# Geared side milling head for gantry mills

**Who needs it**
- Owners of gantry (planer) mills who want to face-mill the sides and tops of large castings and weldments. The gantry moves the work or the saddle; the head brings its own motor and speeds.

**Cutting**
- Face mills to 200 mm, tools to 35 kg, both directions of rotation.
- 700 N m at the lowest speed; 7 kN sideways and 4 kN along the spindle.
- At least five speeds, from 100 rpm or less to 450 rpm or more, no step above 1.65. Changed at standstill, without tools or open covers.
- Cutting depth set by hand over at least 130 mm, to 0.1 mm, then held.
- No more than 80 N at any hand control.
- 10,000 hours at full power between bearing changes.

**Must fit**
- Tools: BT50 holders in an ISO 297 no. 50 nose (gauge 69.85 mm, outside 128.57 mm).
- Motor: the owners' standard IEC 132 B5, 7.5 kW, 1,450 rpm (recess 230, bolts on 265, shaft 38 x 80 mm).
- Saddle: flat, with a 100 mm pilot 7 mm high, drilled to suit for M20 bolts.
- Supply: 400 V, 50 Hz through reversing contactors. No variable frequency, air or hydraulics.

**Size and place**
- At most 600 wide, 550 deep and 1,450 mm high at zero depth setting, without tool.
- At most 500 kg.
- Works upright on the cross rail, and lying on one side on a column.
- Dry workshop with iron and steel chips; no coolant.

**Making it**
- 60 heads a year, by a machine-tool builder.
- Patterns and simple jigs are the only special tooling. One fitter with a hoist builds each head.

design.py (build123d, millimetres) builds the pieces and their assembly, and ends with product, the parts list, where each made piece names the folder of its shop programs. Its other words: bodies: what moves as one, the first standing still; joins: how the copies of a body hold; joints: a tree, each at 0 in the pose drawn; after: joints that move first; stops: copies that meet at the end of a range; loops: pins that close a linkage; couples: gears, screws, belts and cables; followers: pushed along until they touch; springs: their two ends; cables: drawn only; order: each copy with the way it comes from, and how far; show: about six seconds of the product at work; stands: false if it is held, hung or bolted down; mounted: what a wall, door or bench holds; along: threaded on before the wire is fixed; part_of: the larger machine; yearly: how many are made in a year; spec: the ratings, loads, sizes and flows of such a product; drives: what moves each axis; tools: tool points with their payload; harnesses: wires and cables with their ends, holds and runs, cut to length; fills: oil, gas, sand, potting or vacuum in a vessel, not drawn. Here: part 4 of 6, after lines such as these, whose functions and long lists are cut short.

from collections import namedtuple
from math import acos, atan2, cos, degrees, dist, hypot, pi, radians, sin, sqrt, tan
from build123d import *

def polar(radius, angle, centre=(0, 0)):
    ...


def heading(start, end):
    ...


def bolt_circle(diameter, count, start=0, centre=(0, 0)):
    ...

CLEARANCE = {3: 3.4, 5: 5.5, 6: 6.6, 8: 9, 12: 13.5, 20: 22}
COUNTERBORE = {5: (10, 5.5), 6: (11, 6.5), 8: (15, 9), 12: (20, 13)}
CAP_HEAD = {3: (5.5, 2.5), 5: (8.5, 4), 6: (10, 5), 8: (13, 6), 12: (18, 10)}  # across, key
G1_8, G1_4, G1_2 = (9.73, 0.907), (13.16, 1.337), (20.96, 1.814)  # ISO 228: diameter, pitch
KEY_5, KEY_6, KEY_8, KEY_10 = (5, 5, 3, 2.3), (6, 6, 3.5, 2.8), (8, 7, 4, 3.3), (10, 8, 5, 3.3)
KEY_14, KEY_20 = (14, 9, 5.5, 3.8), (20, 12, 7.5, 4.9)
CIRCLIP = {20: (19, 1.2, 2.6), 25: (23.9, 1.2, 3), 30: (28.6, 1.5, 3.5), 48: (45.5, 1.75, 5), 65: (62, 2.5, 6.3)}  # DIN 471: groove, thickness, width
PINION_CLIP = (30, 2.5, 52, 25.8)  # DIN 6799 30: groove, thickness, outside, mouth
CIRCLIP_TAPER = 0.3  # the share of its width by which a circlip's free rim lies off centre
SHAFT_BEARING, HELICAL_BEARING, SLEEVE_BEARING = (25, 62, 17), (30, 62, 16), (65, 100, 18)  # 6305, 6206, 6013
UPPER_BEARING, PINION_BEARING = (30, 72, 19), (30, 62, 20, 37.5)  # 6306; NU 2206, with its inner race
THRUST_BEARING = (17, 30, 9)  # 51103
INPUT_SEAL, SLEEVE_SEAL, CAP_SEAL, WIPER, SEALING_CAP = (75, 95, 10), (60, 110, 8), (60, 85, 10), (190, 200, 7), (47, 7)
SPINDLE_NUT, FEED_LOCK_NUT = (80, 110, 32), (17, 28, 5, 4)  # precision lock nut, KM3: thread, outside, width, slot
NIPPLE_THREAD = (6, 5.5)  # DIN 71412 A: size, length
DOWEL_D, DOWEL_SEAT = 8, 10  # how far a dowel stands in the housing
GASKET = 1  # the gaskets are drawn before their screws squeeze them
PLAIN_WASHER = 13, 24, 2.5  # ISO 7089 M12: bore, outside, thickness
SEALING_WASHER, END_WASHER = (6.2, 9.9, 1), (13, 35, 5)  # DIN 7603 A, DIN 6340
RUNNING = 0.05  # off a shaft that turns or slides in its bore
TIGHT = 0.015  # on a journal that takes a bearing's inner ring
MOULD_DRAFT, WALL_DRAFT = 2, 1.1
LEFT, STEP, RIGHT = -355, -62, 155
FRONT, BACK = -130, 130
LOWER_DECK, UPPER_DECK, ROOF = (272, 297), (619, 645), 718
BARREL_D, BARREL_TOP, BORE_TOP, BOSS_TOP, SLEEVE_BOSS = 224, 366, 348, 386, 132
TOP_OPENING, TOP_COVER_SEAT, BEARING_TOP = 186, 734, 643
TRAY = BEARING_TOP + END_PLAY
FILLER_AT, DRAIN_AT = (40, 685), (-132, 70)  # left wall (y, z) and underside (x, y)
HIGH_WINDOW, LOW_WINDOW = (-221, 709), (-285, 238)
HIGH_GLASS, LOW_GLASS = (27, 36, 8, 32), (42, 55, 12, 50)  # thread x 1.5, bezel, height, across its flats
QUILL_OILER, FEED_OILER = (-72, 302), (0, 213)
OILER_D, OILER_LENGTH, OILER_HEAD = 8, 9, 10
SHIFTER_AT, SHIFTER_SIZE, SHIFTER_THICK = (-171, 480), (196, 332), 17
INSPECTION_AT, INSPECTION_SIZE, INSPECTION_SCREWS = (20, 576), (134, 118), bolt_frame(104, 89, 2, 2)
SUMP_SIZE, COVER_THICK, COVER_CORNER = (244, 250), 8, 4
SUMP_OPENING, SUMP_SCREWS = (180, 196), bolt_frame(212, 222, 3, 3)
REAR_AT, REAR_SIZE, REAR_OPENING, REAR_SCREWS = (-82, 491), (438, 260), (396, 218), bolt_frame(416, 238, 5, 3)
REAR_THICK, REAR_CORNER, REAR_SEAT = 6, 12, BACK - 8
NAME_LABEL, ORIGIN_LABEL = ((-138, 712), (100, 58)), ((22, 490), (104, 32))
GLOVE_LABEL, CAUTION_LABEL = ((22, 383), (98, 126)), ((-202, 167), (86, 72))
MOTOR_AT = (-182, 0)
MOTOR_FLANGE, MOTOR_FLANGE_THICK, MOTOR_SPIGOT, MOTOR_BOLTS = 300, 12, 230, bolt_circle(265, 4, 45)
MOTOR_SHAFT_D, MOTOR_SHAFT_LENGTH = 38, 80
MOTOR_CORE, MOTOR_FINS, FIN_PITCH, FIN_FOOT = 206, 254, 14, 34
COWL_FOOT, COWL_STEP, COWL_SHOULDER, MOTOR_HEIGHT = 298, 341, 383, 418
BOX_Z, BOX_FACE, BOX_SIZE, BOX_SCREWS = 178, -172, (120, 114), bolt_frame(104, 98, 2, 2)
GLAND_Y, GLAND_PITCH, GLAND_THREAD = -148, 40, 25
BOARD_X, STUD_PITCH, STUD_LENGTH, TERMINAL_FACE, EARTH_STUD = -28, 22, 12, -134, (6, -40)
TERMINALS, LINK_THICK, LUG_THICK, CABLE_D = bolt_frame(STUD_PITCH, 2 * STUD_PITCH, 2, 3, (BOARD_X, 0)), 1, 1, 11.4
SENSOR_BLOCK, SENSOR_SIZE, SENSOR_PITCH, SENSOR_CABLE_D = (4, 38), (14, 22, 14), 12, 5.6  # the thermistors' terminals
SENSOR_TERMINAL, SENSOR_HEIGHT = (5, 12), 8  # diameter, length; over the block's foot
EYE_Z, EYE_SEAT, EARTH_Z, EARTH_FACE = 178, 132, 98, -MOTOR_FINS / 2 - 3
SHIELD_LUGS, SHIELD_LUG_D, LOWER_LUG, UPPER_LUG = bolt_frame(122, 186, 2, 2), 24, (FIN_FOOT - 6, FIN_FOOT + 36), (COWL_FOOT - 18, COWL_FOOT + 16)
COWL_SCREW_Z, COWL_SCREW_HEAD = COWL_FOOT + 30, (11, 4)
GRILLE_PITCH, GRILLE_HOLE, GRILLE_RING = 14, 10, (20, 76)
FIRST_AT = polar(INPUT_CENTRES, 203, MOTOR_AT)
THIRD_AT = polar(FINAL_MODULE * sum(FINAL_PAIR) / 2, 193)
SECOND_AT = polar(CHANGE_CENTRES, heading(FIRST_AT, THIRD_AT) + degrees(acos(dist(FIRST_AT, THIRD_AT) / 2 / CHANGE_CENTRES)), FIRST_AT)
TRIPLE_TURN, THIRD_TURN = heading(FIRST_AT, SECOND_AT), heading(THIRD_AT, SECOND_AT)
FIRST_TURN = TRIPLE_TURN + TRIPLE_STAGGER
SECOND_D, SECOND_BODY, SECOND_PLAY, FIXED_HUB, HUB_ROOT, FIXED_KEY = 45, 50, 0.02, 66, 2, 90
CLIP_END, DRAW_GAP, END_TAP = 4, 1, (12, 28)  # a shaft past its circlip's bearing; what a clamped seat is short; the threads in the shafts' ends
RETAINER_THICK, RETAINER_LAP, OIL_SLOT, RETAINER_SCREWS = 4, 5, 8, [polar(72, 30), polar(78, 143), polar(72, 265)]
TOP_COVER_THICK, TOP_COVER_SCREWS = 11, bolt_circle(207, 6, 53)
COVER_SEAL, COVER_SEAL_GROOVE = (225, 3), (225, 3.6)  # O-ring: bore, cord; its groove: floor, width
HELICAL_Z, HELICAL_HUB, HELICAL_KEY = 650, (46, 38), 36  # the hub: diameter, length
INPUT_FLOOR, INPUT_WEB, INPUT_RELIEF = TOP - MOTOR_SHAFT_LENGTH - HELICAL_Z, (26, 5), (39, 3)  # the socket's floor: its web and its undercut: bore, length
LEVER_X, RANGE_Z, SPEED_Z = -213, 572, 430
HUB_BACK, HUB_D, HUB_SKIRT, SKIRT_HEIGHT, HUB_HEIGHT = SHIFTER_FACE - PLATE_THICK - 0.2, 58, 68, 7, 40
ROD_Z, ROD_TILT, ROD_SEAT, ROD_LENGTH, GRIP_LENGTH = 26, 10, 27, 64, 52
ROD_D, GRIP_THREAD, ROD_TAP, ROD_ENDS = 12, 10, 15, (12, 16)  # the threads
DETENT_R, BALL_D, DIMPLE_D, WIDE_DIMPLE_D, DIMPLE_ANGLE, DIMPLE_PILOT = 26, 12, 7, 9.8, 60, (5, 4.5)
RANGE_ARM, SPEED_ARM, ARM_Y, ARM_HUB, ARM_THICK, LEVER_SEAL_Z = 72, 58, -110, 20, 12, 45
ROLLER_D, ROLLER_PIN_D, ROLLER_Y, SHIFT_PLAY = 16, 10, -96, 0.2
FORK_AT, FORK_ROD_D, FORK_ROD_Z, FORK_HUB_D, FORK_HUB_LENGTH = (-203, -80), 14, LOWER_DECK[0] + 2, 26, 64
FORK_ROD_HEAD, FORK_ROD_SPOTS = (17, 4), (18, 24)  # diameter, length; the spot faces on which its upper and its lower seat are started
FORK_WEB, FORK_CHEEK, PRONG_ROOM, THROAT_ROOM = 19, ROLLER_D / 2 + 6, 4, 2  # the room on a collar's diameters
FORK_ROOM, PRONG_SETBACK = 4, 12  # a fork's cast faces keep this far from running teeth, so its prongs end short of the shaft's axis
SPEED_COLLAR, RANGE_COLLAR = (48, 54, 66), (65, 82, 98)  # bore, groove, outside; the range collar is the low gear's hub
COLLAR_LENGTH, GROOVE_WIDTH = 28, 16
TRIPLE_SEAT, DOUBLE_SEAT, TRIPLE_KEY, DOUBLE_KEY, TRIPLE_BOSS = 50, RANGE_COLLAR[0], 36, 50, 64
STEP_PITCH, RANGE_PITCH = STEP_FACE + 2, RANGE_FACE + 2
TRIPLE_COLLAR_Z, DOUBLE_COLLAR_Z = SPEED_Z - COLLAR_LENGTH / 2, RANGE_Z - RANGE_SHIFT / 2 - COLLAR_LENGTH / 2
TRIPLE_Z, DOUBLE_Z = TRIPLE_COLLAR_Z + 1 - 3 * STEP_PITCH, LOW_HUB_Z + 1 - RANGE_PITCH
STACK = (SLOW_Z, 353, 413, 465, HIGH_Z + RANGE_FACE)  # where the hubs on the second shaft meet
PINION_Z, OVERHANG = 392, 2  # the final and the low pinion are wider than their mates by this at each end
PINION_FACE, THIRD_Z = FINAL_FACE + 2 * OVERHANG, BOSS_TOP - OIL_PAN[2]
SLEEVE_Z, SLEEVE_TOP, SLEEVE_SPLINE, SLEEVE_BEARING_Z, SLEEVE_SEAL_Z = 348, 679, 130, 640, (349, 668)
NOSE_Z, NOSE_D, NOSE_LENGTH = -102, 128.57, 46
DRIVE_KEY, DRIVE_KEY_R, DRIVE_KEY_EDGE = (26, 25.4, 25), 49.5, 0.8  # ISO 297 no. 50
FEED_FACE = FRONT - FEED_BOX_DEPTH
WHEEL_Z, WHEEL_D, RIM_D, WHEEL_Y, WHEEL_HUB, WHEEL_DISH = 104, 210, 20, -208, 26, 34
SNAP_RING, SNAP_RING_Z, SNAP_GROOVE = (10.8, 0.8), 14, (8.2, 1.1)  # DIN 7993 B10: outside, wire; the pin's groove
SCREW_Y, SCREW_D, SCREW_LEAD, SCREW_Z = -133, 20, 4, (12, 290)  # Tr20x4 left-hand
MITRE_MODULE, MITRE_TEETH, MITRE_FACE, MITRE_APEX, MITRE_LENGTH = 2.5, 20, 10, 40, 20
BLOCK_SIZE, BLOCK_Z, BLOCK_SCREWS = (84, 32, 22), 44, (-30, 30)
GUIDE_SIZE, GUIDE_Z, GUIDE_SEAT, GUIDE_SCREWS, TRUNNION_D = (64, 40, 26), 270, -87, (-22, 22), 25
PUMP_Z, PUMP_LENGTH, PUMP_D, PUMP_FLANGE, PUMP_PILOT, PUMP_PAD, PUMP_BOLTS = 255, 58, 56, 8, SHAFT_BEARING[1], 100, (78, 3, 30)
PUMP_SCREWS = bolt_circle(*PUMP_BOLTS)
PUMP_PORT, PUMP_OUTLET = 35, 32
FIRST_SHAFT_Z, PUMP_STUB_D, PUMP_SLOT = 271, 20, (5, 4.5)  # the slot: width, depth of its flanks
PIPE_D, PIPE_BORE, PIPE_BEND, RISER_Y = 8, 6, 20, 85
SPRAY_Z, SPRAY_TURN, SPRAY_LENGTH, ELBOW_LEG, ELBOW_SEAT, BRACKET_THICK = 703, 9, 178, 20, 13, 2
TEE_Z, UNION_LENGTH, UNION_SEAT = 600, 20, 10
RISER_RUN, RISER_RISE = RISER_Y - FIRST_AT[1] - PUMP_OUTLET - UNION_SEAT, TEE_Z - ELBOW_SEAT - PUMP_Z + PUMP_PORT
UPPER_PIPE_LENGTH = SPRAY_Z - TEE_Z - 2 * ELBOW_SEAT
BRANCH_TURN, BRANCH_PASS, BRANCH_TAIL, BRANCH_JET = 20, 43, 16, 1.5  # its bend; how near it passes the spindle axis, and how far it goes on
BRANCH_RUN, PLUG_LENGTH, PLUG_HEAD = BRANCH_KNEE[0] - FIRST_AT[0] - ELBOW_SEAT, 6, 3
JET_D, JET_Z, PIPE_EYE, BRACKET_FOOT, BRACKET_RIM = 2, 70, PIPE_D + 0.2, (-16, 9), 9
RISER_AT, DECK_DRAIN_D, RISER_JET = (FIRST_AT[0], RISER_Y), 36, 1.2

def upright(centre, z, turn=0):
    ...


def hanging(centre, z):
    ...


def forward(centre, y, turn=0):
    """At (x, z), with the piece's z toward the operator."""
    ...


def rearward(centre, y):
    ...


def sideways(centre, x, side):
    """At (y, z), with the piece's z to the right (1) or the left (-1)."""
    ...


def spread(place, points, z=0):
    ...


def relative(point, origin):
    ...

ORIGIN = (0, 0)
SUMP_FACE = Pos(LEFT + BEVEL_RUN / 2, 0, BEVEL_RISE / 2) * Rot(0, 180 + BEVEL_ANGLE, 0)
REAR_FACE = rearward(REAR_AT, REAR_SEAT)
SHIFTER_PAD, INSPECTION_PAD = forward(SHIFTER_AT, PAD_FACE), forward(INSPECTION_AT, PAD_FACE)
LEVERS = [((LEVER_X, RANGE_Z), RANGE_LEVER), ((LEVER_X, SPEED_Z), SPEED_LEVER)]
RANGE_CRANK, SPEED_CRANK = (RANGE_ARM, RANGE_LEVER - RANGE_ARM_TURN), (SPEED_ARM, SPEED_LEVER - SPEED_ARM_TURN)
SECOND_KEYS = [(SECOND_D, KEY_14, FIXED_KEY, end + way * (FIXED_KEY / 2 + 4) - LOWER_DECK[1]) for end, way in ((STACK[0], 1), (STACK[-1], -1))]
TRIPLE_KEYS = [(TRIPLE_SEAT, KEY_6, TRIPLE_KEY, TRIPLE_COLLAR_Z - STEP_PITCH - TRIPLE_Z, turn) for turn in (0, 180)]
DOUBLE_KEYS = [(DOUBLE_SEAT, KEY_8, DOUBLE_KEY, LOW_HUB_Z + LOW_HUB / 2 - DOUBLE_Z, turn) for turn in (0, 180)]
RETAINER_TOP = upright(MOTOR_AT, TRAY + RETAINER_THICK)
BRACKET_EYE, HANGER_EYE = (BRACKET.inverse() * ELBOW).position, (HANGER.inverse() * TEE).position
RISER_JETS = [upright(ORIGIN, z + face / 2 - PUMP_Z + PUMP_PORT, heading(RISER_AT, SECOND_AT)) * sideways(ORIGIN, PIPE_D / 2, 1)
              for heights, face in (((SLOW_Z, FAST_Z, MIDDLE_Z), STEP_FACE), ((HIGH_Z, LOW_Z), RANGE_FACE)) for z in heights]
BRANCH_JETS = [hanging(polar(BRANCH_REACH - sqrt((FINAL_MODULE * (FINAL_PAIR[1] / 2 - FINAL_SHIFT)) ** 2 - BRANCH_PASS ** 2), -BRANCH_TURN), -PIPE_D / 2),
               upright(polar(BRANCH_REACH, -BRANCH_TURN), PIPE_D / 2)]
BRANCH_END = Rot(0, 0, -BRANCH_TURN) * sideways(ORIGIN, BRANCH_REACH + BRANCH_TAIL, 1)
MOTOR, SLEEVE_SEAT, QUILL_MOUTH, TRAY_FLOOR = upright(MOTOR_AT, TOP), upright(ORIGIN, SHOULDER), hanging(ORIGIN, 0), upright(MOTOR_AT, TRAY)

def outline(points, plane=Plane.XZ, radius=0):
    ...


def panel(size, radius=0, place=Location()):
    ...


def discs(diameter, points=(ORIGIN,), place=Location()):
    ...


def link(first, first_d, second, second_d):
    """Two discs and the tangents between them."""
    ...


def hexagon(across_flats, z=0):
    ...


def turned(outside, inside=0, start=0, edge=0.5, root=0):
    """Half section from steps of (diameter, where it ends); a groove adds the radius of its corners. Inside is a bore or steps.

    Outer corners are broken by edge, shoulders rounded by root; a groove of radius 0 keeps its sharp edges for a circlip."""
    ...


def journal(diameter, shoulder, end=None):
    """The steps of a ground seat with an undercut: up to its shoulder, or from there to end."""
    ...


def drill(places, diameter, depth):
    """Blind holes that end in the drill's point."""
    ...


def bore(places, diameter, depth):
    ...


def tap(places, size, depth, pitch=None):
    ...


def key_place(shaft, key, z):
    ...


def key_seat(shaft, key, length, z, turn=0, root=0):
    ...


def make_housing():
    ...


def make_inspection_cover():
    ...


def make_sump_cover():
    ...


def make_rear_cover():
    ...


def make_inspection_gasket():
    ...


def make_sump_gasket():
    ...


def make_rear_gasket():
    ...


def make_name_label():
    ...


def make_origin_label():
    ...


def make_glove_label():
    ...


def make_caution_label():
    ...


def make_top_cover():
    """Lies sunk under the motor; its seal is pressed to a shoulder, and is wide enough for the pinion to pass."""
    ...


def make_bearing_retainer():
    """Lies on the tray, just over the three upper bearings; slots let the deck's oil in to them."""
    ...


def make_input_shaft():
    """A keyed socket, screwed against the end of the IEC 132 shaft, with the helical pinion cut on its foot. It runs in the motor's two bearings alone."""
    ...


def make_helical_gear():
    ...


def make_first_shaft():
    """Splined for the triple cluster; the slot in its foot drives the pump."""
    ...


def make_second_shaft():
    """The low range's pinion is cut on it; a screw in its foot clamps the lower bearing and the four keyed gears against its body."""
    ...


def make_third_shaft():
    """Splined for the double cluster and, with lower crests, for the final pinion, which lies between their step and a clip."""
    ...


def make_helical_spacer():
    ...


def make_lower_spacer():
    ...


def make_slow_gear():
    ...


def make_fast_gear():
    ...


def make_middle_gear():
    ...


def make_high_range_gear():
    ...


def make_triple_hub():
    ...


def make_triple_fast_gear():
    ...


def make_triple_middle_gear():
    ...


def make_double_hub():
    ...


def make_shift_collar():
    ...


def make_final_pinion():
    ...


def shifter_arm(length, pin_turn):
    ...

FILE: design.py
def make_speed_arm():
    return shifter_arm(*SPEED_CRANK)


def make_shift_roller():
    with BuildPart() as roller:
        revolve(turned([(ROLLER_D - SHIFT_PLAY, ROLLER_Y - ARM_Y - SHIFT_PLAY)], ROLLER_PIN_D + 0.1), Axis.Z)
    return roller.part


def fork_slot(arm):
    """The floor of the roller's cross slot, from end to end."""
    left, right = -FORK_HUB_D / 2 + 2, LEVER_X + arm + 14 - FORK_AT[0]
    return Vector(left, ROLLER_Y + 1 - FORK_AT[1]), Vector(right, ROLLER_Y + 1 - FORK_AT[1])


def fork_throat(shaft_centre):
    """On the shaft's axis, with x out of the fork's mouth."""
    return upright(relative(shaft_centre, FORK_AT), 0, heading(FORK_AT, shaft_centre))


def fork_casting(shaft_centre, arm, collar):
    (left, right), (_, groove, outside) = (end.X for end in fork_slot(arm)), collar
    front, foot = ARM_Y + 1 - FORK_AT[1], FORK_CHEEK - FORK_HUB_LENGTH
    with BuildPart() as fork:
        with BuildSketch():
            add(link(relative(shaft_centre, FORK_AT), outside, ORIGIN, FORK_HUB_D - 6))
            with Locations(fork_throat(shaft_centre)):
                Circle(groove / 2 - 3, mode=Mode.SUBTRACT)
                with Locations((-PRONG_SETBACK, 0)):
                    Rectangle(outside, 2 * outside, align=(Align.MIN, Align.CENTER), mode=Mode.SUBTRACT)
        extrude(amount=FORK_WEB / 2, both=True, taper=MOULD_DRAFT)
        with BuildSketch() as block:
            Polygon((left, 0), (left, front), (right, front), (right, front + 22), (56, front + 22), (0, 10), align=None)
            Circle(FORK_HUB_D / 2 + 3)
            fillet(block.vertices(), 3)
        extrude(amount=FORK_CHEEK, both=True, taper=MOULD_DRAFT)
        fillet(fork.edges(Select.NEW), 2)
        extrude(discs(FORK_HUB_D), foot, taper=WALL_DRAFT)
        fillet(fork.edges(Select.NEW), 2)
        # A gusset from the hub's foot to the slotted block
        loft([panel((reach, thickness), 2, Rot(0, 0, -25) * Pos(reach / 2, 0, z)) for reach, thickness, z in ((44, 8, 0), (10, 6, foot + 2))])
        fillet(fork.edges(Select.NEW), 2)
    return fork.part


def shift_fork(shaft_centre, arm, collar):
    """Slides on the fork rod; its prongs lie in the collar's groove, and the arm's roller runs in its cross slot."""
    casting, throat, (_, end) = fork_casting(shaft_centre, arm, collar), fork_throat(shaft_centre), fork_slot(arm)
    with BuildPart() as fork:
        add(casting)
        for side in (-1, 1):
            extrude(discs(collar[2] + PRONG_ROOM, place=throat * Pos(0, 0, side * (GROOVE_WIDTH - SHIFT_PLAY) / 2)), side * FORK_WEB, mode=Mode.SUBTRACT)
        extrude(discs(collar[1] + THROAT_ROOM, place=throat), FORK_WEB, both=True, mode=Mode.SUBTRACT)
        extrude(panel((2 * end.X + 2, ROLLER_D), 0, forward(ORIGIN, end.Y)), ROLLER_D, mode=Mode.SUBTRACT)
        Hole(FORK_ROD_D / 2)
    return fork.part


def make_range_fork():
    return shift_fork(THIRD_AT, RANGE_ARM, RANGE_COLLAR)


def make_speed_fork():
    return shift_fork(FIRST_AT, SPEED_ARM, SPEED_COLLAR)


def make_fork_rod():
    """Hangs by its head under the bearing retainer."""
    (head, thickness), length = FORK_ROD_HEAD, BEARING_TOP - FORK_ROD_Z
    with BuildPart() as rod:
        revolve(turned([*journal(FORK_ROD_D - RUNNING, length - thickness), (head, length)]), Axis.Z)
    return rod.part


# Oil pipes

def make_riser_pipe():
    """Oils the five change meshes."""
    start = (0, -RISER_RUN, 0)
    with BuildPart() as pipe:
        with BuildLine() as path:
            FilletPolyline(start, (0, 0, 0), (0, 0, RISER_RISE), radius=PIPE_BEND)
        with BuildSketch(Plane(start, z_dir=(0, 1, 0))):
            Circle(PIPE_D / 2)
            Circle(PIPE_BORE / 2, mode=Mode.SUBTRACT)
        sweep(path=path.wire())
        bore(RISER_JETS, RISER_JET, PIPE_D / 2)
    return pipe.part


def make_upper_pipe():
    with BuildPart() as pipe:
        revolve(turned([(PIPE_D, UPPER_PIPE_LENGTH)], PIPE_BORE, edge=0), Axis.Z)
    return pipe.part


def make_branch_pipe():
    """Oils the final gears and the drive sleeve's upper bearing."""
    start = (-BRANCH_RUN, 0, 0)
    with BuildPart() as pipe:
        with BuildLine() as path:
            FilletPolyline(start, (0, 0, 0), BRANCH_END.position, radius=PIPE_BEND)
        with BuildSketch(Plane(start, z_dir=(1, 0, 0))):
            Circle(PIPE_D / 2)
            Circle(PIPE_BORE / 2, mode=Mode.SUBTRACT)
        sweep(path=path.wire())
        bore(BRANCH_JETS, BRANCH_JET, PIPE_D / 2)
    return pipe.part


def make_pipe_plug():
    with BuildPart() as plug:
        revolve(turned([(PIPE_BORE - 0.1, 0), (PIPE_D, PLUG_HEAD)], start=-PLUG_LENGTH), Axis.Z)
    return plug.part


def make_spray_pipe():
    """Drips on the helical gear and pours out behind the high window."""
    with BuildPart() as pipe:
        revolve(turned([(PIPE_D, SPRAY_LENGTH)], PIPE_BORE, edge=0), Axis.Z)
        bore([forward((0, JET_Z), -PIPE_D / 2)], JET_D, PIPE_D / 2)
    return pipe.part


def stay_taper(eye):
    """The corner that is cut off a stay's leg, as (x, height)."""
    x, _, height = eye
    side, top = -BRACKET_RIM if x > 0 else BRACKET_RIM, height + BRACKET_RIM
    return [(side, 5 * BRACKET_THICK), (side, top), (side + x, top)]


def pipe_stay(eye):
    """An angle of sheet: its foot lies round a screw on the z axis, and the pipe runs through its leg at eye."""
    (x, _, height), (y, toe), thickness = eye, BRACKET_FOOT, BRACKET_THICK
    top = height + BRACKET_RIM
    with BuildPart() as stay:
        with BuildSketch(Plane.YZ.offset(min(x, 0) - BRACKET_RIM)) as section:
            Polygon((y, 0), (toe, 0), (toe, thickness), (y + thickness, thickness), (y + thickness, top), (y, top), align=None)
            fillet(section.vertices().sort_by_distance((y + thickness, thickness, 0))[0], thickness)
            fillet(section.vertices().sort_by_distance((y, 0, 0))[0], 2 * thickness)
        extrude(amount=abs(x) + 2 * BRACKET_RIM)
        extrude(outline(stay_taper(eye), Plane(forward(ORIGIN, y))), thickness, dir=(0, 1, 0), mode=Mode.SUBTRACT)
        Hole(CLEARANCE[8] / 2)
        bore([forward((x, height), y)], PIPE_EYE, thickness)
    return stay.part


def make_pipe_bracket():
    """Stands under a retainer screw and steadies the spray pipe."""
    return pipe_stay(BRACKET_EYE)


def make_pipe_hanger():
    """Hangs on the tip of the long retainer screw and carries the branch pipe."""
    return pipe_stay(HANGER_EYE)


# The bought motor

def motor_fins():
    """Four banks of parallel fins; the end shields' lugs stand between them."""
    tip = MOTOR_FINS / 2
    with BuildPart() as fins:
        with BuildSketch(Plane.XY.offset(FIN_FOOT)):
            with GridLocations(FIN_PITCH, 0, 7, 1):
                Rectangle(4, MOTOR_FINS)
            with GridLocations(0, FIN_PITCH, 1, 11):
                Rectangle(MOTOR_FINS, 4)
            Circle(MOTOR_CORE / 2 - 4, mode=Mode.SUBTRACT)
        extrude(amount=COWL_FOOT - FIN_FOOT)
        revolve(outline([(0, FIN_FOOT), (tip - 10, FIN_FOOT), (tip - 3, FIN_FOOT + 8), (tip - 1, FIN_FOOT + 40), (tip - 1, COWL_FOOT), (0, COWL_FOOT)]),
                Axis.Z, mode=Mode.INTERSECT)
        extrude(panel((90, 110), 0, forward((0, BOX_Z), 0)), tip, mode=Mode.SUBTRACT)
        extrude(discs(14, place=sideways((0, EYE_Z), 0, 1)), tip, both=True, mode=Mode.SUBTRACT)
        extrude(discs(10, place=forward((0, EARTH_Z), 0)), tip, mode=Mode.SUBTRACT)
    return fins.part

def motor_cowl():
    """Over the fan, with the intake grille on top and a screw over each lug of the end shield."""
    tip = MOTOR_FINS / 2
    with BuildPart() as cowl:
        with BuildSketch(Plane.XZ) as section:
            Polygon((tip, COWL_FOOT), (tip + 2, COWL_FOOT), (tip + 1, COWL_STEP - 2), (tip - 2, COWL_STEP + 2), (tip - 4, COWL_SHOULDER + 4),
                    (tip - 28, MOTOR_HEIGHT), (0, MOTOR_HEIGHT), (0, COWL_STEP - 10), (tip - 2, COWL_STEP - 10), align=None)
            fillet([v for v in section.vertices() if v.X > 0 and v.Y > COWL_SHOULDER], 18)
        revolve(axis=Axis.Z)
        with BuildSketch(Plane.XY.offset(MOTOR_HEIGHT)):
            with Locations(*[hole for hole in GridLocations(GRILLE_PITCH, GRILLE_PITCH, 11, 11).local_locations if GRILLE_RING[0] < hole.position.length < GRILLE_RING[1]]):
                Rectangle(GRILLE_HOLE, GRILLE_HOLE)
        extrude(amount=-12, mode=Mode.SUBTRACT)
        for lug in SHIELD_LUGS:
            seat = Rot(0, 0, heading(ORIGIN, lug)) * sideways((0, COWL_SCREW_Z), tip + 1, 1)
            extrude(discs(COWL_SCREW_HEAD[0], place=seat), COWL_SCREW_HEAD[1], taper=20)
            for size in ((1.2, 5), (5, 1.2)):
                extrude(panel(size, 0, seat * Pos(0, 0, COWL_SCREW_HEAD[1])), -2, mode=Mode.SUBTRACT)
    return cowl.part


def make_motor_case():
    box, cooling = forward((0, BOX_Z), BOX_FACE), [motor_fins(), motor_cowl()]
    with BuildPart() as case:
        revolve(turned([(MOTOR_SPIGOT, 0), (MOTOR_FLANGE, MOTOR_FLANGE_THICK), (216, FIN_FOOT + 12), (MOTOR_CORE, COWL_STEP)],
                       [(200, 0), (40.2, 19.9), (50.2, 40.1), (0, COWL_STEP)], -4, 1), Axis.Z)
        bore(spread(Location(), MOTOR_BOLTS, MOTOR_FLANGE_THICK), 14.5, MOTOR_FLANGE_THICK)
        # The end shields' lugs, with their bolts and nuts
        for (low, high), nut, way in ((LOWER_LUG, LOWER_LUG[1], 1), (UPPER_LUG, UPPER_LUG[0], -1)):
            extrude(discs(SHIELD_LUG_D, SHIELD_LUGS, Pos(0, 0, low)), high - low)
            extrude([Pos(*lug) * hexagon(13, nut).face() for lug in SHIELD_LUGS], 6.5 * way)
            extrude(discs(8, SHIELD_LUGS, Pos(0, 0, nut)), 9 * way)
        # Eye bolt bosses on both sides, and the outer earth boss
        extrude(discs(30, place=sideways((0, EYE_Z), 0, 1)), EYE_SEAT, both=True)
        tap([sideways((0, EYE_Z), side * EYE_SEAT, side) for side in (-1, 1)], 8, 16)
        extrude(discs(18, place=forward((0, EARTH_Z), EARTH_FACE)), -30)
        tap([forward((0, EARTH_Z), EARTH_FACE)], 5, 12)
        # Terminal box with two cable entries; its board has six studs, and a pad takes the thermistors' block
        extrude(panel(BOX_SIZE, 8, box), BOX_FACE + 118)
        extrude(panel((92, 96), 6, box), BOX_FACE + 85)
        entries = [sideways((GLAND_Y, BOX_Z + k * GLAND_PITCH), BOX_SIZE[0] / 2 + 8, 1) for k in (-0.5, 0.5)]
        for entry in entries:
            extrude(discs(34, place=entry), -10)
        with BuildSketch(Plane(box)):
            RectangleRounded(BOX_SIZE[0] - 6, BOX_SIZE[1] - 6, 5)
            with Locations(*BOX_SCREWS):
                Rectangle(14, 14, mode=Mode.SUBTRACT)
        extrude(amount=-50, mode=Mode.SUBTRACT)
        bore(entries, GLAND_THREAD, 12)
        tap(spread(box, BOX_SCREWS), 5, 12)
        board = forward((0, BOX_Z), TERMINAL_FACE)
        extrude(panel((42, 66), 3, board * Pos(BOARD_X, 0)), -14)
        extrude(discs(14, [EARTH_STUD], board), -14)
        extrude(discs(5, TERMINALS + [EARTH_STUD], board), STUD_LENGTH)
        extrude(panel(SENSOR_SIZE[:2], 1, board * Pos(*SENSOR_BLOCK)), -14)
        tap([board * Pos(*SENSOR_BLOCK)], 3, 8)
        add(cooling)
    return case.part


def make_terminal_lid():
    with BuildPart() as lid:
        extrude(panel((BOX_SIZE[0] + 2, BOX_SIZE[1] + 2), 8), 6)
        loft([panel((BOX_SIZE[0] - 8, BOX_SIZE[1] - 8), 6, Pos(0, 0, 6)), panel((96, 78), 6, Pos(0, 0, 26))])
        loft([panel((BOX_SIZE[0] - 30, BOX_SIZE[1] - 14), 6), panel((88, 74), 6, Pos(0, 0, 23))], mode=Mode.SUBTRACT)
        extrude(discs(16, BOX_SCREWS, Pos(0, 0, 6)), 20, mode=Mode.SUBTRACT)
        with Locations(*BOX_SCREWS):
            Hole(CLEARANCE[5] / 2)
    return lid.part


def make_motor_shaft():
    with BuildPart() as shaft:
        revolve(turned([(MOTOR_SHAFT_D, 0), (40, 20), (50, 40)], start=-MOTOR_SHAFT_LENGTH, edge=1), Axis.Z)
        key_seat(MOTOR_SHAFT_D, KEY_10, 70, -MOTOR_SHAFT_LENGTH / 2)
        tap([hanging(ORIGIN, -MOTOR_SHAFT_LENGTH)], *END_TAP)  # DIN 332 DS M12
    return shaft.part


def make_eye_bolt():  # DIN 580 M8
    with BuildPart() as eye:
        revolve(turned([(8, 0), (20, 6), (12, 9)], start=-13), Axis.Z)
        with Locations((0, 0, 22)):
            Torus(14, 4, rotation=(90, 0, 0))
    return eye.part


def make_cable_gland(cable):
    with BuildPart() as gland:
        revolve(turned([(GLAND_THREAD, 0), (28, 12)], start=-8, edge=0), Axis.Z)
        fillet(gland.edges().sort_by(Axis.Z)[-1], 5)
        extrude(hexagon(30), 5)
        Hole(cable / 2)
    return gland.part


def make_terminal_link():
    with BuildPart() as link:
        with BuildSketch():
            SlotCenterToCenter(STUD_PITCH, 11)
            with GridLocations(STUD_PITCH, 0, 2, 1):
                Circle(CLEARANCE[5] / 2, mode=Mode.SUBTRACT)
        extrude(amount=LINK_THICK)
    return link.part


def sensor_ways(x):
    return [sideways((k * SENSOR_PITCH, SENSOR_HEIGHT), x, 1) for k in (-0.5, 0.5)]


def make_sensor_block():
    with BuildPart() as block:
        extrude(panel(SENSOR_SIZE[:2], 1), SENSOR_SIZE[2])
        Hole(CLEARANCE[3] / 2)
        bore(spread(Location(), bolt_circle(SENSOR_PITCH, 2, 90), SENSOR_SIZE[2]), 4, 2)
        bore(sensor_ways(SENSOR_SIZE[0] / 2), SENSOR_TERMINAL[0] - 1.5, SENSOR_SIZE[0])
        bore(sensor_ways(SENSOR_TERMINAL[1] / 2), *SENSOR_TERMINAL)
    return block.part


def make_sensor_terminal():
    with BuildPart() as terminal:
        revolve(turned([SENSOR_TERMINAL], 3, edge=0), Axis.Z)
    return terminal.part



def make_plug(thread, across_flats, height, length):
    with BuildPart() as plug:
        revolve(turned([(thread, 0), (1.2 * across_flats, 2)], start=-length), Axis.Z)
        extrude(hexagon(across_flats), height)
    return plug.part


def make_window_ring(thread, bezel, height, flats):
    with BuildPart() as ring:
        revolve(turned([(thread, 0), (bezel, height)], thread - 5, -12, 1), Axis.Z)
        extrude(Rot(0, 0, 30) * hexagon(flats), bezel, both=True, mode=Mode.INTERSECT)
        with BuildSketch():  # reflector on three stays
            Circle(0.22 * thread)
            with PolarLocations(0, 3, 90):
                Rectangle(thread / 2, 1.5, align=(Align.MIN, Align.CENTER))
        extrude(amount=1)
    return ring.part


def make_window_pane(thread):
    with BuildPart() as pane:
        extrude(discs(thread - 5), -3)
    return pane.part


def make_oiler():
    with BuildPart() as oiler:
        revolve(turned([(OILER_D, 0), (OILER_HEAD, 2.5)], [(5, 0), (0, 1.5), (3, 2.5)], -OILER_LENGTH), Axis.Z)
    return oiler.part


def make_grip():
    with BuildPart() as grip:
        Cone(8, 10.5, GRIP_LENGTH, align=(Align.CENTER, Align.CENTER, Align.MIN))
        fillet(grip.edges().group_by(Axis.Z)[-1], 4)
        bore([hanging(ORIGIN, 0)], GRIP_THREAD, 20)
    return grip.part


def make_pump_body():
    outlet = rearward((0, -PUMP_PORT), PUMP_OUTLET)
    with BuildPart() as pump:
        revolve(turned([(PUMP_D, -PUMP_FLANGE), (PUMP_PAD - 8, 0), (PUMP_PILOT - RUNNING, 4)], [(G1_4[0], 13 - PUMP_LENGTH), (8, 5 - PUMP_PORT), (0, -20), (12.1, 4)],
                       -PUMP_LENGTH), Axis.Z)
        extrude(discs(20, place=outlet), -10)
        bore([outlet], G1_8[0], 9)
        bore([outlet], PIPE_BORE, PUMP_OUTLET)
        bore(spread(Location(), PUMP_SCREWS), CLEARANCE[6], PUMP_FLANGE)
    return pump.part


def make_pump_shaft():
    tang = FIRST_SHAFT_Z - PUMP_Z - 1
    with BuildPart() as shaft:
        revolve(turned([(12, tang)], start=-20), Axis.Z)
        extrude(panel((PUMP_SLOT[0] - 0.1, 10), 0, Pos(0, 0, tang)), PUMP_SLOT[1] + 1)
    return shaft.part


def make_strainer():
    with BuildPart() as strainer:
        revolve(turned([(44, -10), (18, 0), (G1_4[0], 11)], [(0, -58), (40, -12), (8, 11)], -60), Axis.Z)
        extrude(hexagon(19, -10), 10)
        bore([Location()], 8, 12)
        with Locations((0, 0, -35)):
            with PolarLocations(21, 16):
                Box(4, 3, 38, mode=Mode.SUBTRACT)
    return strainer.part


def make_pipe_union():
    with BuildPart() as union:
        extrude(hexagon(14), UNION_LENGTH)
        extrude(discs(G1_8[0]), -8)
        Hole(PIPE_BORE / 2)
        bore([Pos(0, 0, UNION_LENGTH)], PIPE_D, UNION_LENGTH - UNION_SEAT)
    return union.part


def make_pipe_fitting(ways):
    """An elbow has two ways, a tee three."""
    mouths = [hanging(ORIGIN, -ELBOW_LEG), forward(ORIGIN, -ELBOW_LEG), upright(ORIGIN, ELBOW_LEG)][:ways]
    with BuildPart() as fitting:
        Box(14, 14, 14)
        for mouth in mouths:
            extrude(mouth * hexagon(12), -13)
        bore(mouths, PIPE_D, ELBOW_LEG - ELBOW_SEAT)
        for mouth, depth in zip(mouths, (ELBOW_LEG + 4, ELBOW_LEG, ELBOW_LEG - 4)):
            bore([mouth], PIPE_BORE, depth)
    return fitting.part


def ball_track(diameter, width):
    with BuildSketch(Plane.XZ) as track:
        with Locations((diameter / 2 - width / 8, width / 2)):
            Circle(width / 5)
    return track.sketch


def make_inner_ring(inside, outside, width, race=None):
    """A roller bearing names its plain inner race."""
    rim = race or inside + 0.32 * (outside - inside)
    with BuildPart() as ring:
        revolve(turned([(rim, width)], inside, edge=0), Axis.Z)
        if not race:
            revolve(ball_track(rim, width), Axis.Z)
    return ring.part


def make_outer_ring(inside, outside, width, race=None):
    rim = (race or inside + 0.32 * (outside - inside)) + 0.04
    with BuildPart() as ring:
        revolve(turned([(outside, width)], rim, edge=0.3), Axis.Z)
        if not race:
            revolve(ball_track(rim, width), Axis.Z, mode=Mode.SUBTRACT)
    return ring.part


def make_bearing_cone(inside, outside, width, cup):
    r, h = inside / 2, (outside - inside) / 2
    with BuildPart() as cone:
        revolve(outline([(r, 0), (r + 0.5 * h, 0), (r + 0.85 * h - 0.03, width - cup), (r + 0.6 * h - 0.03, width), (r, width)]), Axis.Z)
    return cone.part


def make_bearing_cup(inside, outside, width, cup):
    r, h = inside / 2, (outside - inside) / 2
    with BuildPart() as ring:
        revolve(outline([(r + 0.85 * h, width - cup), (r + h, width - cup), (r + h, width), (r + 0.6 * h, width)]), Axis.Z)
    return ring.part


def make_thrust_washer(on_shaft):
    """Half of a thrust ball bearing: the shaft washer with the balls, or the housing washer."""
    inside, outside, width = THRUST_BEARING
    with BuildPart() as washer:
        revolve(turned([(outside, width)], inside, 3, 0.3) if on_shaft else turned([(outside, 3)], inside + 1, 0, 0.3), Axis.Z)
    return washer.part


def make_lip_seal(inside, outside, width):
    r, rim = inside / 2, outside / 2
    with BuildPart() as seal:
        revolve(outline([(r + 1, 0), (rim, 0), (rim, width), (rim - 1.5, width), (rim - 1.5, 2), (r + 2.5, 2), (r + 2.5, width - 1), (r, width - 1), (r, width - 3)]), Axis.Z)
    return seal.part


def make_cap_core():
    seat, width = SEALING_CAP
    with BuildPart() as core:
        revolve(turned([(seat - 1.2, width)], [(0, 1.6), (seat - 3.2, width)], 0.6, 0), Axis.Z)
    return core.part


def make_sealing_cap():
    """The rubber jacket on that core."""
    seat, width = SEALING_CAP
    with BuildPart() as cap:
        revolve(turned([(seat + 0.3, width)], [(0, 0.6), (seat - 1.2, width)], edge=0.2), Axis.Z)
    return cap.part


def make_o_ring(inside, cord):
    with BuildPart() as ring:
        Torus((inside + cord) / 2, cord / 2)
    return ring.part


def make_snap_ring():
    outside, wire = SNAP_RING
    with BuildPart() as ring:
        with BuildSketch(Plane.XZ):
            with Locations(((outside - wire) / 2, 0)):
                Circle(wire / 2)
        revolve(axis=Axis.Z, revolution_arc=315)
    return ring.part


def make_lock_nut(thread, outside, width, slot):
    with BuildPart() as nut:
        revolve(turned([(outside, width)], thread), Axis.Z)
        with PolarLocations(outside / 2, 4):
            Box(slot, slot, 2 * width, mode=Mode.SUBTRACT)
    return nut.part


def make_spindle_nut():
    """A face spanner turns it by four holes, and three set screws in the same face lock it without shifting it."""
    thread, outside, width = SPINDLE_NUT
    with BuildPart() as nut:
        revolve(turned([(outside, width)], thread, edge=1), Axis.Z)
        drill(spread(Location(), bolt_circle((thread + outside) / 2, 4, 45), width), 6.4, 10)
        screws = bolt_circle((thread + outside) / 2, 3)
        bore(spread(Location(), screws, width), 8, 1)
        extrude([Pos(*screw) * hexagon(4, width).face() for screw in screws], -5, mode=Mode.SUBTRACT)
    return nut.part


def make_grease_nipple():
    size, length = NIPPLE_THREAD
    with BuildPart() as nipple:
        revolve(outline([(1, -length), (size / 2 - 0.5, -length), (size / 2, 0.5 - length), (size / 2, 3), (2.2, 4.5), (2.2, 6), (3.25, 7.5), (3.25, 8.5), (2, 10.5), (1, 10.5)]), Axis.Z)
        extrude(hexagon(7), 3)
    return nipple.part


def make_pinion_clip():
    """Goes on from the side, and grips its groove with three lands."""
    groove, thickness, outside, mouth = PINION_CLIP
    with BuildPart() as clip:
        with BuildSketch():
            Circle(outside / 2)
            Circle((outside + groove) / 4, mode=Mode.SUBTRACT)
            with PolarLocations(groove / 2, 3):
                Rectangle(groove / 2, groove / 4)
            Circle(groove / 2, mode=Mode.SUBTRACT)
            Rectangle(outside, mouth, align=(Align.MAX, Align.CENTER), mode=Mode.SUBTRACT)
        extrude(amount=thickness)
    return clip.part


def make_circlip(shaft):
    groove, thickness, width = CIRCLIP[shaft]
    lug = min(2.8, 0.8 * width)
    with BuildPart() as clip:
        with BuildSketch():
            with Locations((CIRCLIP_TAPER * width, 0)):
                Circle(groove / 2 + (1 - CIRCLIP_TAPER) * width)
            with Locations(*[(-groove / 2 - lug - 0.2, side * (lug + 1.2)) for side in (-1, 1)]):
                Circle(lug)
                Circle(1, mode=Mode.SUBTRACT)
            Circle(groove / 2, mode=Mode.SUBTRACT)
            Rectangle(shaft, 2, align=(Align.MAX, Align.CENTER), mode=Mode.SUBTRACT)
        extrude(amount=thickness)
    return clip.part


def make_key(key, length):
    with BuildPart() as part:
        with BuildSketch():
            SlotOverall(length, key[0])
        extrude(amount=key[1])
        chamfer([edge for k in (0, -1) for edge in part.edges().group_by(Axis.Z)[k]], 0.4)
    return part.part


def make_pin(diameter, length):
    with BuildPart() as pin:
        revolve(turned([(diameter, length)]), Axis.Z)
    return pin.part


def make_spring_pin(diameter, length):  # ISO 8752, as it sits in its hole
    with BuildPart() as pin:
        revolve(turned([(diameter, length)], 0.6 * diameter, edge=0.3), Axis.Z)
        Box(diameter, 0.6, length, align=(Align.MIN, Align.CENTER, Align.MIN), mode=Mode.SUBTRACT)
    return pin.part


def make_grooved_pin(diameter, length):  # ISO 8745, as it sits in its hole
    with BuildPart() as pin:
        revolve(turned([(diameter, length)]), Axis.Z)
        with Locations((0, 0, length)):
            with PolarLocations(diameter / 2, 3, 60):
                Box(1, 1, length, rotation=(0, 0, 45), mode=Mode.SUBTRACT)
    return pin.part


def make_pull_dowel():  # ISO 8735, ground to m6
    length = DOWEL_SEAT + GASKET + SHIFTER_THICK
    with BuildPart() as dowel:
        revolve(turned([(DOWEL_D + TIGHT, length)]), Axis.Z)
        tap([Pos(0, 0, length)], 5, 8)
    return dowel.part


def make_ball():
    with BuildPart() as ball:
        Sphere(BALL_D / 2)
    return ball.part


def make_spring(outside, wire, length):
    with BuildPart() as spring:
        revolve(turned([(outside, length)], outside - 2 * wire, edge=0), Axis.Z)
    return spring.part


def make_cap_screw(size, length):
    head, key = CAP_HEAD[size]
    with BuildPart() as screw:
        revolve(turned([(size, 0), (head, size)], start=-length, edge=0), Axis.Z)
        chamfer([screw.edges().sort_by(Axis.Z)[k] for k in (0, -1)], 0.6)
        extrude(hexagon(key, size), -0.55 * size, mode=Mode.SUBTRACT)
    return screw.part


def make_countersunk_screw(size, length):
    r = size / 2
    with BuildPart() as screw:
        revolve(outline([(0, -length), (r - 0.6, -length), (r, 0.6 - length), (r, -0.62 * size), (1.12 * size, 0), (0, 0)]), Axis.Z)
        extrude(hexagon(4), -0.4 * size, mode=Mode.SUBTRACT)
    return screw.part


def make_plate_screw():  # ISO 7380 M3x6
    with BuildPart() as screw:
        revolve(outline([(0, -6), (1.15, -6), (1.5, -5.65), (1.5, 0), (2.85, 0), (2.85, 0.25), (2.6, 0.66), (1.15, 1.65), (0, 1.65)]), Axis.Z)
        extrude(hexagon(2, 1.65), -1.04, mode=Mode.SUBTRACT)
    return screw.part


def make_set_screw(size, length):
    with BuildPart() as screw:
        revolve(turned([(size, 0)], start=-length), Axis.Z)
        extrude(hexagon(size / 2), -0.39 * length, mode=Mode.SUBTRACT)
    return screw.part


def hexagon_head(across_flats, height):
    r, corner = across_flats / 2, 0.6 * across_flats
    extrude(hexagon(across_flats), height)
    revolve(outline([(0, 0), (r, 0), (corner, 0.12 * r), (corner, height - 0.12 * r), (r, height), (0, height)]), Axis.Z, mode=Mode.INTERSECT)


def make_hexagon_screw(size, length, across_flats, height):
    with BuildPart() as screw:
        hexagon_head(across_flats, height)
        revolve(turned([(size, 1)], start=-length), Axis.Z)
    return screw.part


def make_nut(size, across_flats, height):
    with BuildPart() as nut:
        hexagon_head(across_flats, height)
        Hole(size / 2)
    return nut.part


def make_nylon_insert_nut(size, across_flats, height):  # ISO 7040
    with BuildPart() as nut:
        hexagon_head(across_flats, height)
        with Locations((0, 0, height)):
            Cone(0.47 * across_flats, 0.4 * across_flats, 0.3 * size, align=(Align.CENTER, Align.CENTER, Align.MIN))
        Hole(size / 2)
    return nut.part


def make_washer(inside, outside, thickness):
    with BuildPart() as washer:
        revolve(turned([(outside, thickness)], inside, edge=0), Axis.Z)
    return washer.part


# Where the sub-assemblies stand
TERMINAL_LID, TERMINAL_BOARD = MOTOR * forward((0, BOX_Z), BOX_FACE), MOTOR * forward((0, BOX_Z), TERMINAL_FACE)
LUGS = spread(TERMINAL_BOARD, TERMINALS[3:], LINK_THICK) + spread(TERMINAL_BOARD, [EARTH_STUD])  # U1, V1, W1, PE
SENSOR_SEAT = TERMINAL_BOARD * Pos(*SENSOR_BLOCK)
SENSOR_MOUTH = SENSOR_SEAT * Pos(SENSOR_SIZE[0] / 2, 0, SENSOR_SIZE[2] - 6)
CABLE_ENTRIES = [MOTOR * sideways((GLAND_Y, BOX_Z + k * GLAND_PITCH), BOX_SIZE[0] / 2 + 8, 1) for k in (-0.5, 0.5)]
FIRST, TRIPLE, SECOND, THIRD = upright(FIRST_AT, 0, FIRST_TURN), upright(FIRST_AT, 0, TRIPLE_TURN), upright(SECOND_AT, 0), upright(THIRD_AT, 0, THIRD_TURN)
SHAFT_BEARINGS = [upright(centre, LOWER_DECK[1] - SHAFT_BEARING[2]) for centre in (FIRST_AT, SECOND_AT)]
UPPER_BEARINGS = [upright(centre, BEARING_TOP - UPPER_BEARING[2]) for centre in (SECOND_AT, THIRD_AT)]
ROLLER_BEARING = upright(THIRD_AT, THIRD_Z - PINION_BEARING[2])
SHAFT_FEET = [place * hanging(ORIGIN, 0) for place in (SHAFT_BEARINGS[1], ROLLER_BEARING)]
FIRST_BEARING, INPUT_FOOT = upright(FIRST_AT, BEARING_TOP - HELICAL_BEARING[2]), hanging(MOTOR_AT, HELICAL_Z + INPUT_FLOOR - INPUT_WEB[1])
TOP_COVER_SEATS = spread(upright(MOTOR_AT, TOP_COVER_SEAT), TOP_COVER_SCREWS, TOP_COVER_THICK - COUNTERBORE[6][1])  # inside the O-ring, so each has a sealing washer
BULL_BEARING, CAP_BEARING = Pos(0, 0, BOSS_TOP - SLEEVE_BEARING[2]), Pos(0, 0, SLEEVE_BEARING_Z)
DRIVE_KEYS = spread(hanging(ORIGIN, NOSE_Z), bolt_circle(2 * DRIVE_KEY_R, 2))
GUIDE = forward((0, GUIDE_Z), GUIDE_SEAT)
FEED = upright((0, SCREW_Y), 0, 180 / MITRE_TEETH)
THRUST_BEARINGS = [upright((0, SCREW_Y), BLOCK_Z + BLOCK_SIZE[2] / 2), hanging((0, SCREW_Y), BLOCK_Z - BLOCK_SIZE[2] / 2)]
WHEEL_AT = (0, WHEEL_Z)
WHEEL, FLANGE = forward(WHEEL_AT, WHEEL_Y), forward(WHEEL_AT, FEED_FACE)
HUBS = [forward(centre, HUB_BACK, turn) for centre, turn in LEVERS]
LEVER_SHAFTS = [forward(centre, ARM_Y, turn) for centre, turn in LEVERS]
DETENTS = [polar(DETENT_R, 90, centre) for centre, _ in LEVERS]
PUMP = upright(FIRST_AT, PUMP_Z)


def each(places, piece):
    return [place * piece for place in places]


if __name__ == "__main__":
    assembly = Compound(children=[
        Location() * make_housing(),  # Housing-1
        INSPECTION_PAD * make_inspection_gasket(),  # Inspection gasket-1
        INSPECTION_PAD * Pos(0, 0, GASKET) * make_inspection_cover(),  # Inspection cover-1
        *each(spread(INSPECTION_PAD, INSPECTION_SCREWS, GASKET + COVER_THICK), make_countersunk_screw(6, 20)),  # Inspection screw
        SUMP_FACE * make_sump_gasket(),  # Sump gasket-1
        SUMP_FACE * Pos(0, 0, GASKET) * make_sump_cover(),  # Sump cover-1
        *each(spread(SUMP_FACE, SUMP_SCREWS, GASKET + COVER_THICK), make_countersunk_screw(6, 20)),  # Sump screw
        REAR_FACE * make_rear_gasket(),  # Rear gasket-1
        REAR_FACE * Pos(0, 0, GASKET) * make_rear_cover(),  # Rear cover-1
        *each(spread(REAR_FACE, REAR_SCREWS, GASKET + REAR_THICK), make_countersunk_screw(6, 16)),  # Rear screw
        forward(NAME_LABEL[0], FRONT) * make_name_label(),  # Name label-1
        forward(ORIGIN_LABEL[0], FRONT) * make_origin_label(),  # Origin label-1
        forward(GLOVE_LABEL[0], FRONT) * make_glove_label(),  # Glove label-1
        forward(CAUTION_LABEL[0], FRONT) * make_caution_label(),  # Caution label-1
        forward(HIGH_WINDOW, FRONT) * make_window_ring(*HIGH_GLASS),  # Flow window ring-1
        forward(HIGH_WINDOW, FRONT - HIGH_GLASS[2] + 2) * make_window_pane(HIGH_GLASS[0]),  # Flow window pane-1
        forward(LOW_WINDOW, FRONT) * make_window_ring(*LOW_GLASS),  # Level window ring-1
        forward(LOW_WINDOW, FRONT - LOW_GLASS[2] + 2) * make_window_pane(LOW_GLASS[0]),  # Level window pane-1
        sideways(FILLER_AT, LEFT, -1) * make_plug(G1_2[0], 24, 14, 13),  # Filler plug-1
        hanging(DRAIN_AT, 0) * make_plug(G1_2[0], 24, 9, 12),  # Drain plug-1
        *each([sideways(QUILL_OILER, RIGHT, 1), forward(FEED_OILER, FEED_FACE)], make_oiler()),  # Oiler

        MOTOR * make_motor_case(),  # Motor case-1
        MOTOR * make_motor_shaft(),  # Motor shaft-1
        MOTOR * key_place(MOTOR_SHAFT_D, KEY_10, -MOTOR_SHAFT_LENGTH / 2) * make_key(KEY_10, 70),  # Motor key-1
        *each(spread(TERMINAL_BOARD, [(BOARD_X, k * STUD_PITCH) for k in (-1, 0, 1)]), make_terminal_link()),  # Terminal link
        *each(spread(TERMINAL_BOARD, TERMINALS[:3], LINK_THICK) + [lug * Pos(0, 0, LUG_THICK) for lug in LUGS], make_nut(5, 8, 4.7)),  # Terminal nut
        SENSOR_SEAT * make_sensor_block(),  # Sensor block-1
        *each([SENSOR_SEAT * way for way in sensor_ways(-SENSOR_TERMINAL[1] / 2)], make_sensor_terminal()),  # Sensor terminal
        SENSOR_SEAT * Pos(0, 0, SENSOR_SIZE[2]) * make_cap_screw(3, 20),  # Sensor block screw-1
        TERMINAL_LID * make_terminal_lid(),  # Terminal lid-1
        *each(spread(TERMINAL_LID, BOX_SCREWS, 6), make_cap_screw(5, 16)),  # Lid screw
        CABLE_ENTRIES[0] * make_cable_gland(CABLE_D),  # Cable gland-1
        CABLE_ENTRIES[1] * make_cable_gland(SENSOR_CABLE_D),  # Control gland-1
        MOTOR * forward((0, EARTH_Z), EARTH_FACE) * make_cap_screw(5, 10),  # Earth screw-1
        MOTOR * sideways((0, EYE_Z), -EYE_SEAT, -1) * make_eye_bolt(),  # Eye bolt-1
        *each(spread(MOTOR, MOTOR_BOLTS, MOTOR_FLANGE_THICK), make_washer(*PLAIN_WASHER)),  # Motor washer
        *each(spread(MOTOR, MOTOR_BOLTS, MOTOR_FLANGE_THICK + PLAIN_WASHER[2]), make_hexagon_screw(12, 30, 18, 7.5)),  # Motor bolt

        upright(MOTOR_AT, TOP_COVER_SEAT) * make_top_cover(),  # Top cover-1
        upright(MOTOR_AT, TOP_COVER_SEAT + TOP_COVER_THICK / 2) * make_o_ring(*COVER_SEAL),  # Cover seal-1
        *each(TOP_COVER_SEATS, make_washer(*SEALING_WASHER)),  # Sealing washer
        *each([seat * Pos(0, 0, SEALING_WASHER[2]) for seat in TOP_COVER_SEATS], make_cap_screw(6, 20)),  # Top cover screw
        upright(MOTOR_AT, HELICAL_Z) * make_input_shaft(),  # Input shaft-1
        upright(MOTOR_AT, HELICAL_Z) * make_sealing_cap(),  # Sealing cap-1
        upright(MOTOR_AT, HELICAL_Z) * make_cap_core(),  # Cap core-1
        INPUT_FOOT * make_washer(*END_WASHER),  # Input washer-1
        INPUT_FOOT * Pos(0, 0, END_WASHER[2]) * make_hexagon_screw(12, 30, 18, 7.5),  # Input screw-1
        hanging(MOTOR_AT, TOP_COVER_SEAT + TOP_COVER_THICK) * make_lip_seal(*INPUT_SEAL),  # Input seal-1

        *each(SHAFT_BEARINGS, make_inner_ring(*SHAFT_BEARING)),  # Shaft bearing inner
        *each(SHAFT_BEARINGS, make_outer_ring(*SHAFT_BEARING)),  # Shaft bearing outer
        FIRST_BEARING * make_inner_ring(*HELICAL_BEARING),  # Helical bearing inner-1
        FIRST_BEARING * make_outer_ring(*HELICAL_BEARING),  # Helical bearing outer-1
        *each(UPPER_BEARINGS, make_inner_ring(*UPPER_BEARING)),  # Upper bearing inner
        *each(UPPER_BEARINGS, make_outer_ring(*UPPER_BEARING)),  # Upper bearing outer
        *each([place * Pos(0, 0, UPPER_BEARING[2]) for place in UPPER_BEARINGS], make_circlip(UPPER_BEARING[0])),  # Upper circlip
        ROLLER_BEARING * make_inner_ring(*PINION_BEARING),  # Pinion bearing inner-1
        ROLLER_BEARING * make_outer_ring(*PINION_BEARING),  # Pinion bearing outer-1
        *each(SHAFT_FEET, make_washer(*END_WASHER)),  # End washer
        *each([foot * Pos(0, 0, END_WASHER[2]) for foot in SHAFT_FEET], make_cap_screw(END_TAP[0], 30)),  # End screw
        SHAFT_BEARINGS[0] * hanging(ORIGIN, 0) * make_circlip(SHAFT_BEARING[0]),  # Foot circlip-1
        upright(MOTOR_AT, TRAY) * make_bearing_retainer(),  # Bearing retainer-1
        RETAINER_TOP * Pos(*RETAINER_SCREWS[0]) * make_hexagon_screw(8, 45, 13, 5.3),  # Hanger screw-1
        *each([RETAINER_TOP * Pos(*screw, z) for screw, z in zip(RETAINER_SCREWS[1:], (BRACKET_THICK, 0))], make_cap_screw(8, 20)),  # Retainer screw
        FIRST * Pos(0, 0, LOWER_DECK[1]) * make_first_shaft(),  # First shaft-1
        FIRST * Pos(0, 0, BEARING_TOP) * make_helical_spacer(),  # Helical spacer-1
        FIRST * key_place(HELICAL_BEARING[0], KEY_8, HELICAL_Z + HELICAL_HUB[1] / 2) * make_key(KEY_8, HELICAL_KEY),  # Helical key-1
        FIRST * Pos(0, 0, HELICAL_Z) * make_helical_gear(),  # Helical gear-1
        FIRST * Pos(0, 0, HELICAL_Z + HELICAL_HUB[1]) * make_circlip(HELICAL_BEARING[0]),  # Helical circlip-1
        TRIPLE * Pos(0, 0, TRIPLE_Z) * make_triple_hub(),  # Triple hub-1
        *each([TRIPLE * Rot(0, 0, turn) * key_place(TRIPLE_SEAT, KEY_6, TRIPLE_Z + z) for *_, z, turn in TRIPLE_KEYS], make_key(KEY_6, TRIPLE_KEY)),  # Triple key
        TRIPLE * Pos(0, 0, TRIPLE_COLLAR_Z - 2 * STEP_PITCH) * make_triple_fast_gear(),  # Triple fast gear-1
        TRIPLE * Pos(0, 0, TRIPLE_COLLAR_Z - STEP_PITCH) * make_triple_middle_gear(),  # Triple middle gear-1
        TRIPLE * Pos(0, 0, TRIPLE_COLLAR_Z) * make_shift_collar(),  # Shift collar-1
        TRIPLE * Pos(0, 0, TRIPLE_COLLAR_Z + COLLAR_LENGTH) * make_circlip(SPEED_COLLAR[0]),  # Collar circlip-1
        SECOND * Pos(0, 0, LOWER_DECK[1]) * make_second_shaft(),  # Second shaft-1

        *each([SECOND * key_place(SECOND_D, KEY_14, LOWER_DECK[1] + z) for *_, z in SECOND_KEYS], make_key(KEY_14, FIXED_KEY)),  # Gear key
        SECOND * Pos(0, 0, LOWER_DECK[1]) * make_lower_spacer(),  # Lower spacer-1
        SECOND * Pos(0, 0, STACK[0]) * make_slow_gear(),  # Slow gear-1
        SECOND * Pos(0, 0, STACK[1]) * make_fast_gear(),  # Fast gear-1
        SECOND * Pos(0, 0, STACK[2]) * make_middle_gear(),  # Middle gear-1
        SECOND * Pos(0, 0, STACK[3]) * make_high_range_gear(),  # High range gear-1
        THIRD * Pos(0, 0, THIRD_Z) * make_third_shaft(),  # Third shaft-1
        THIRD * Pos(0, 0, PINION_Z) * make_final_pinion(),  # Final pinion-1
        upright(THIRD_AT, PINION_Z - PINION_CLIP[1], 270) * make_pinion_clip(),  # Pinion circlip-1
        THIRD * Pos(0, 0, DOUBLE_Z) * make_double_hub(),  # Double hub-1
        *each([THIRD * Rot(0, 0, turn) * key_place(DOUBLE_SEAT, KEY_8, DOUBLE_Z + z) for *_, z, turn in DOUBLE_KEYS], make_key(KEY_8, DOUBLE_KEY)),  # Double key
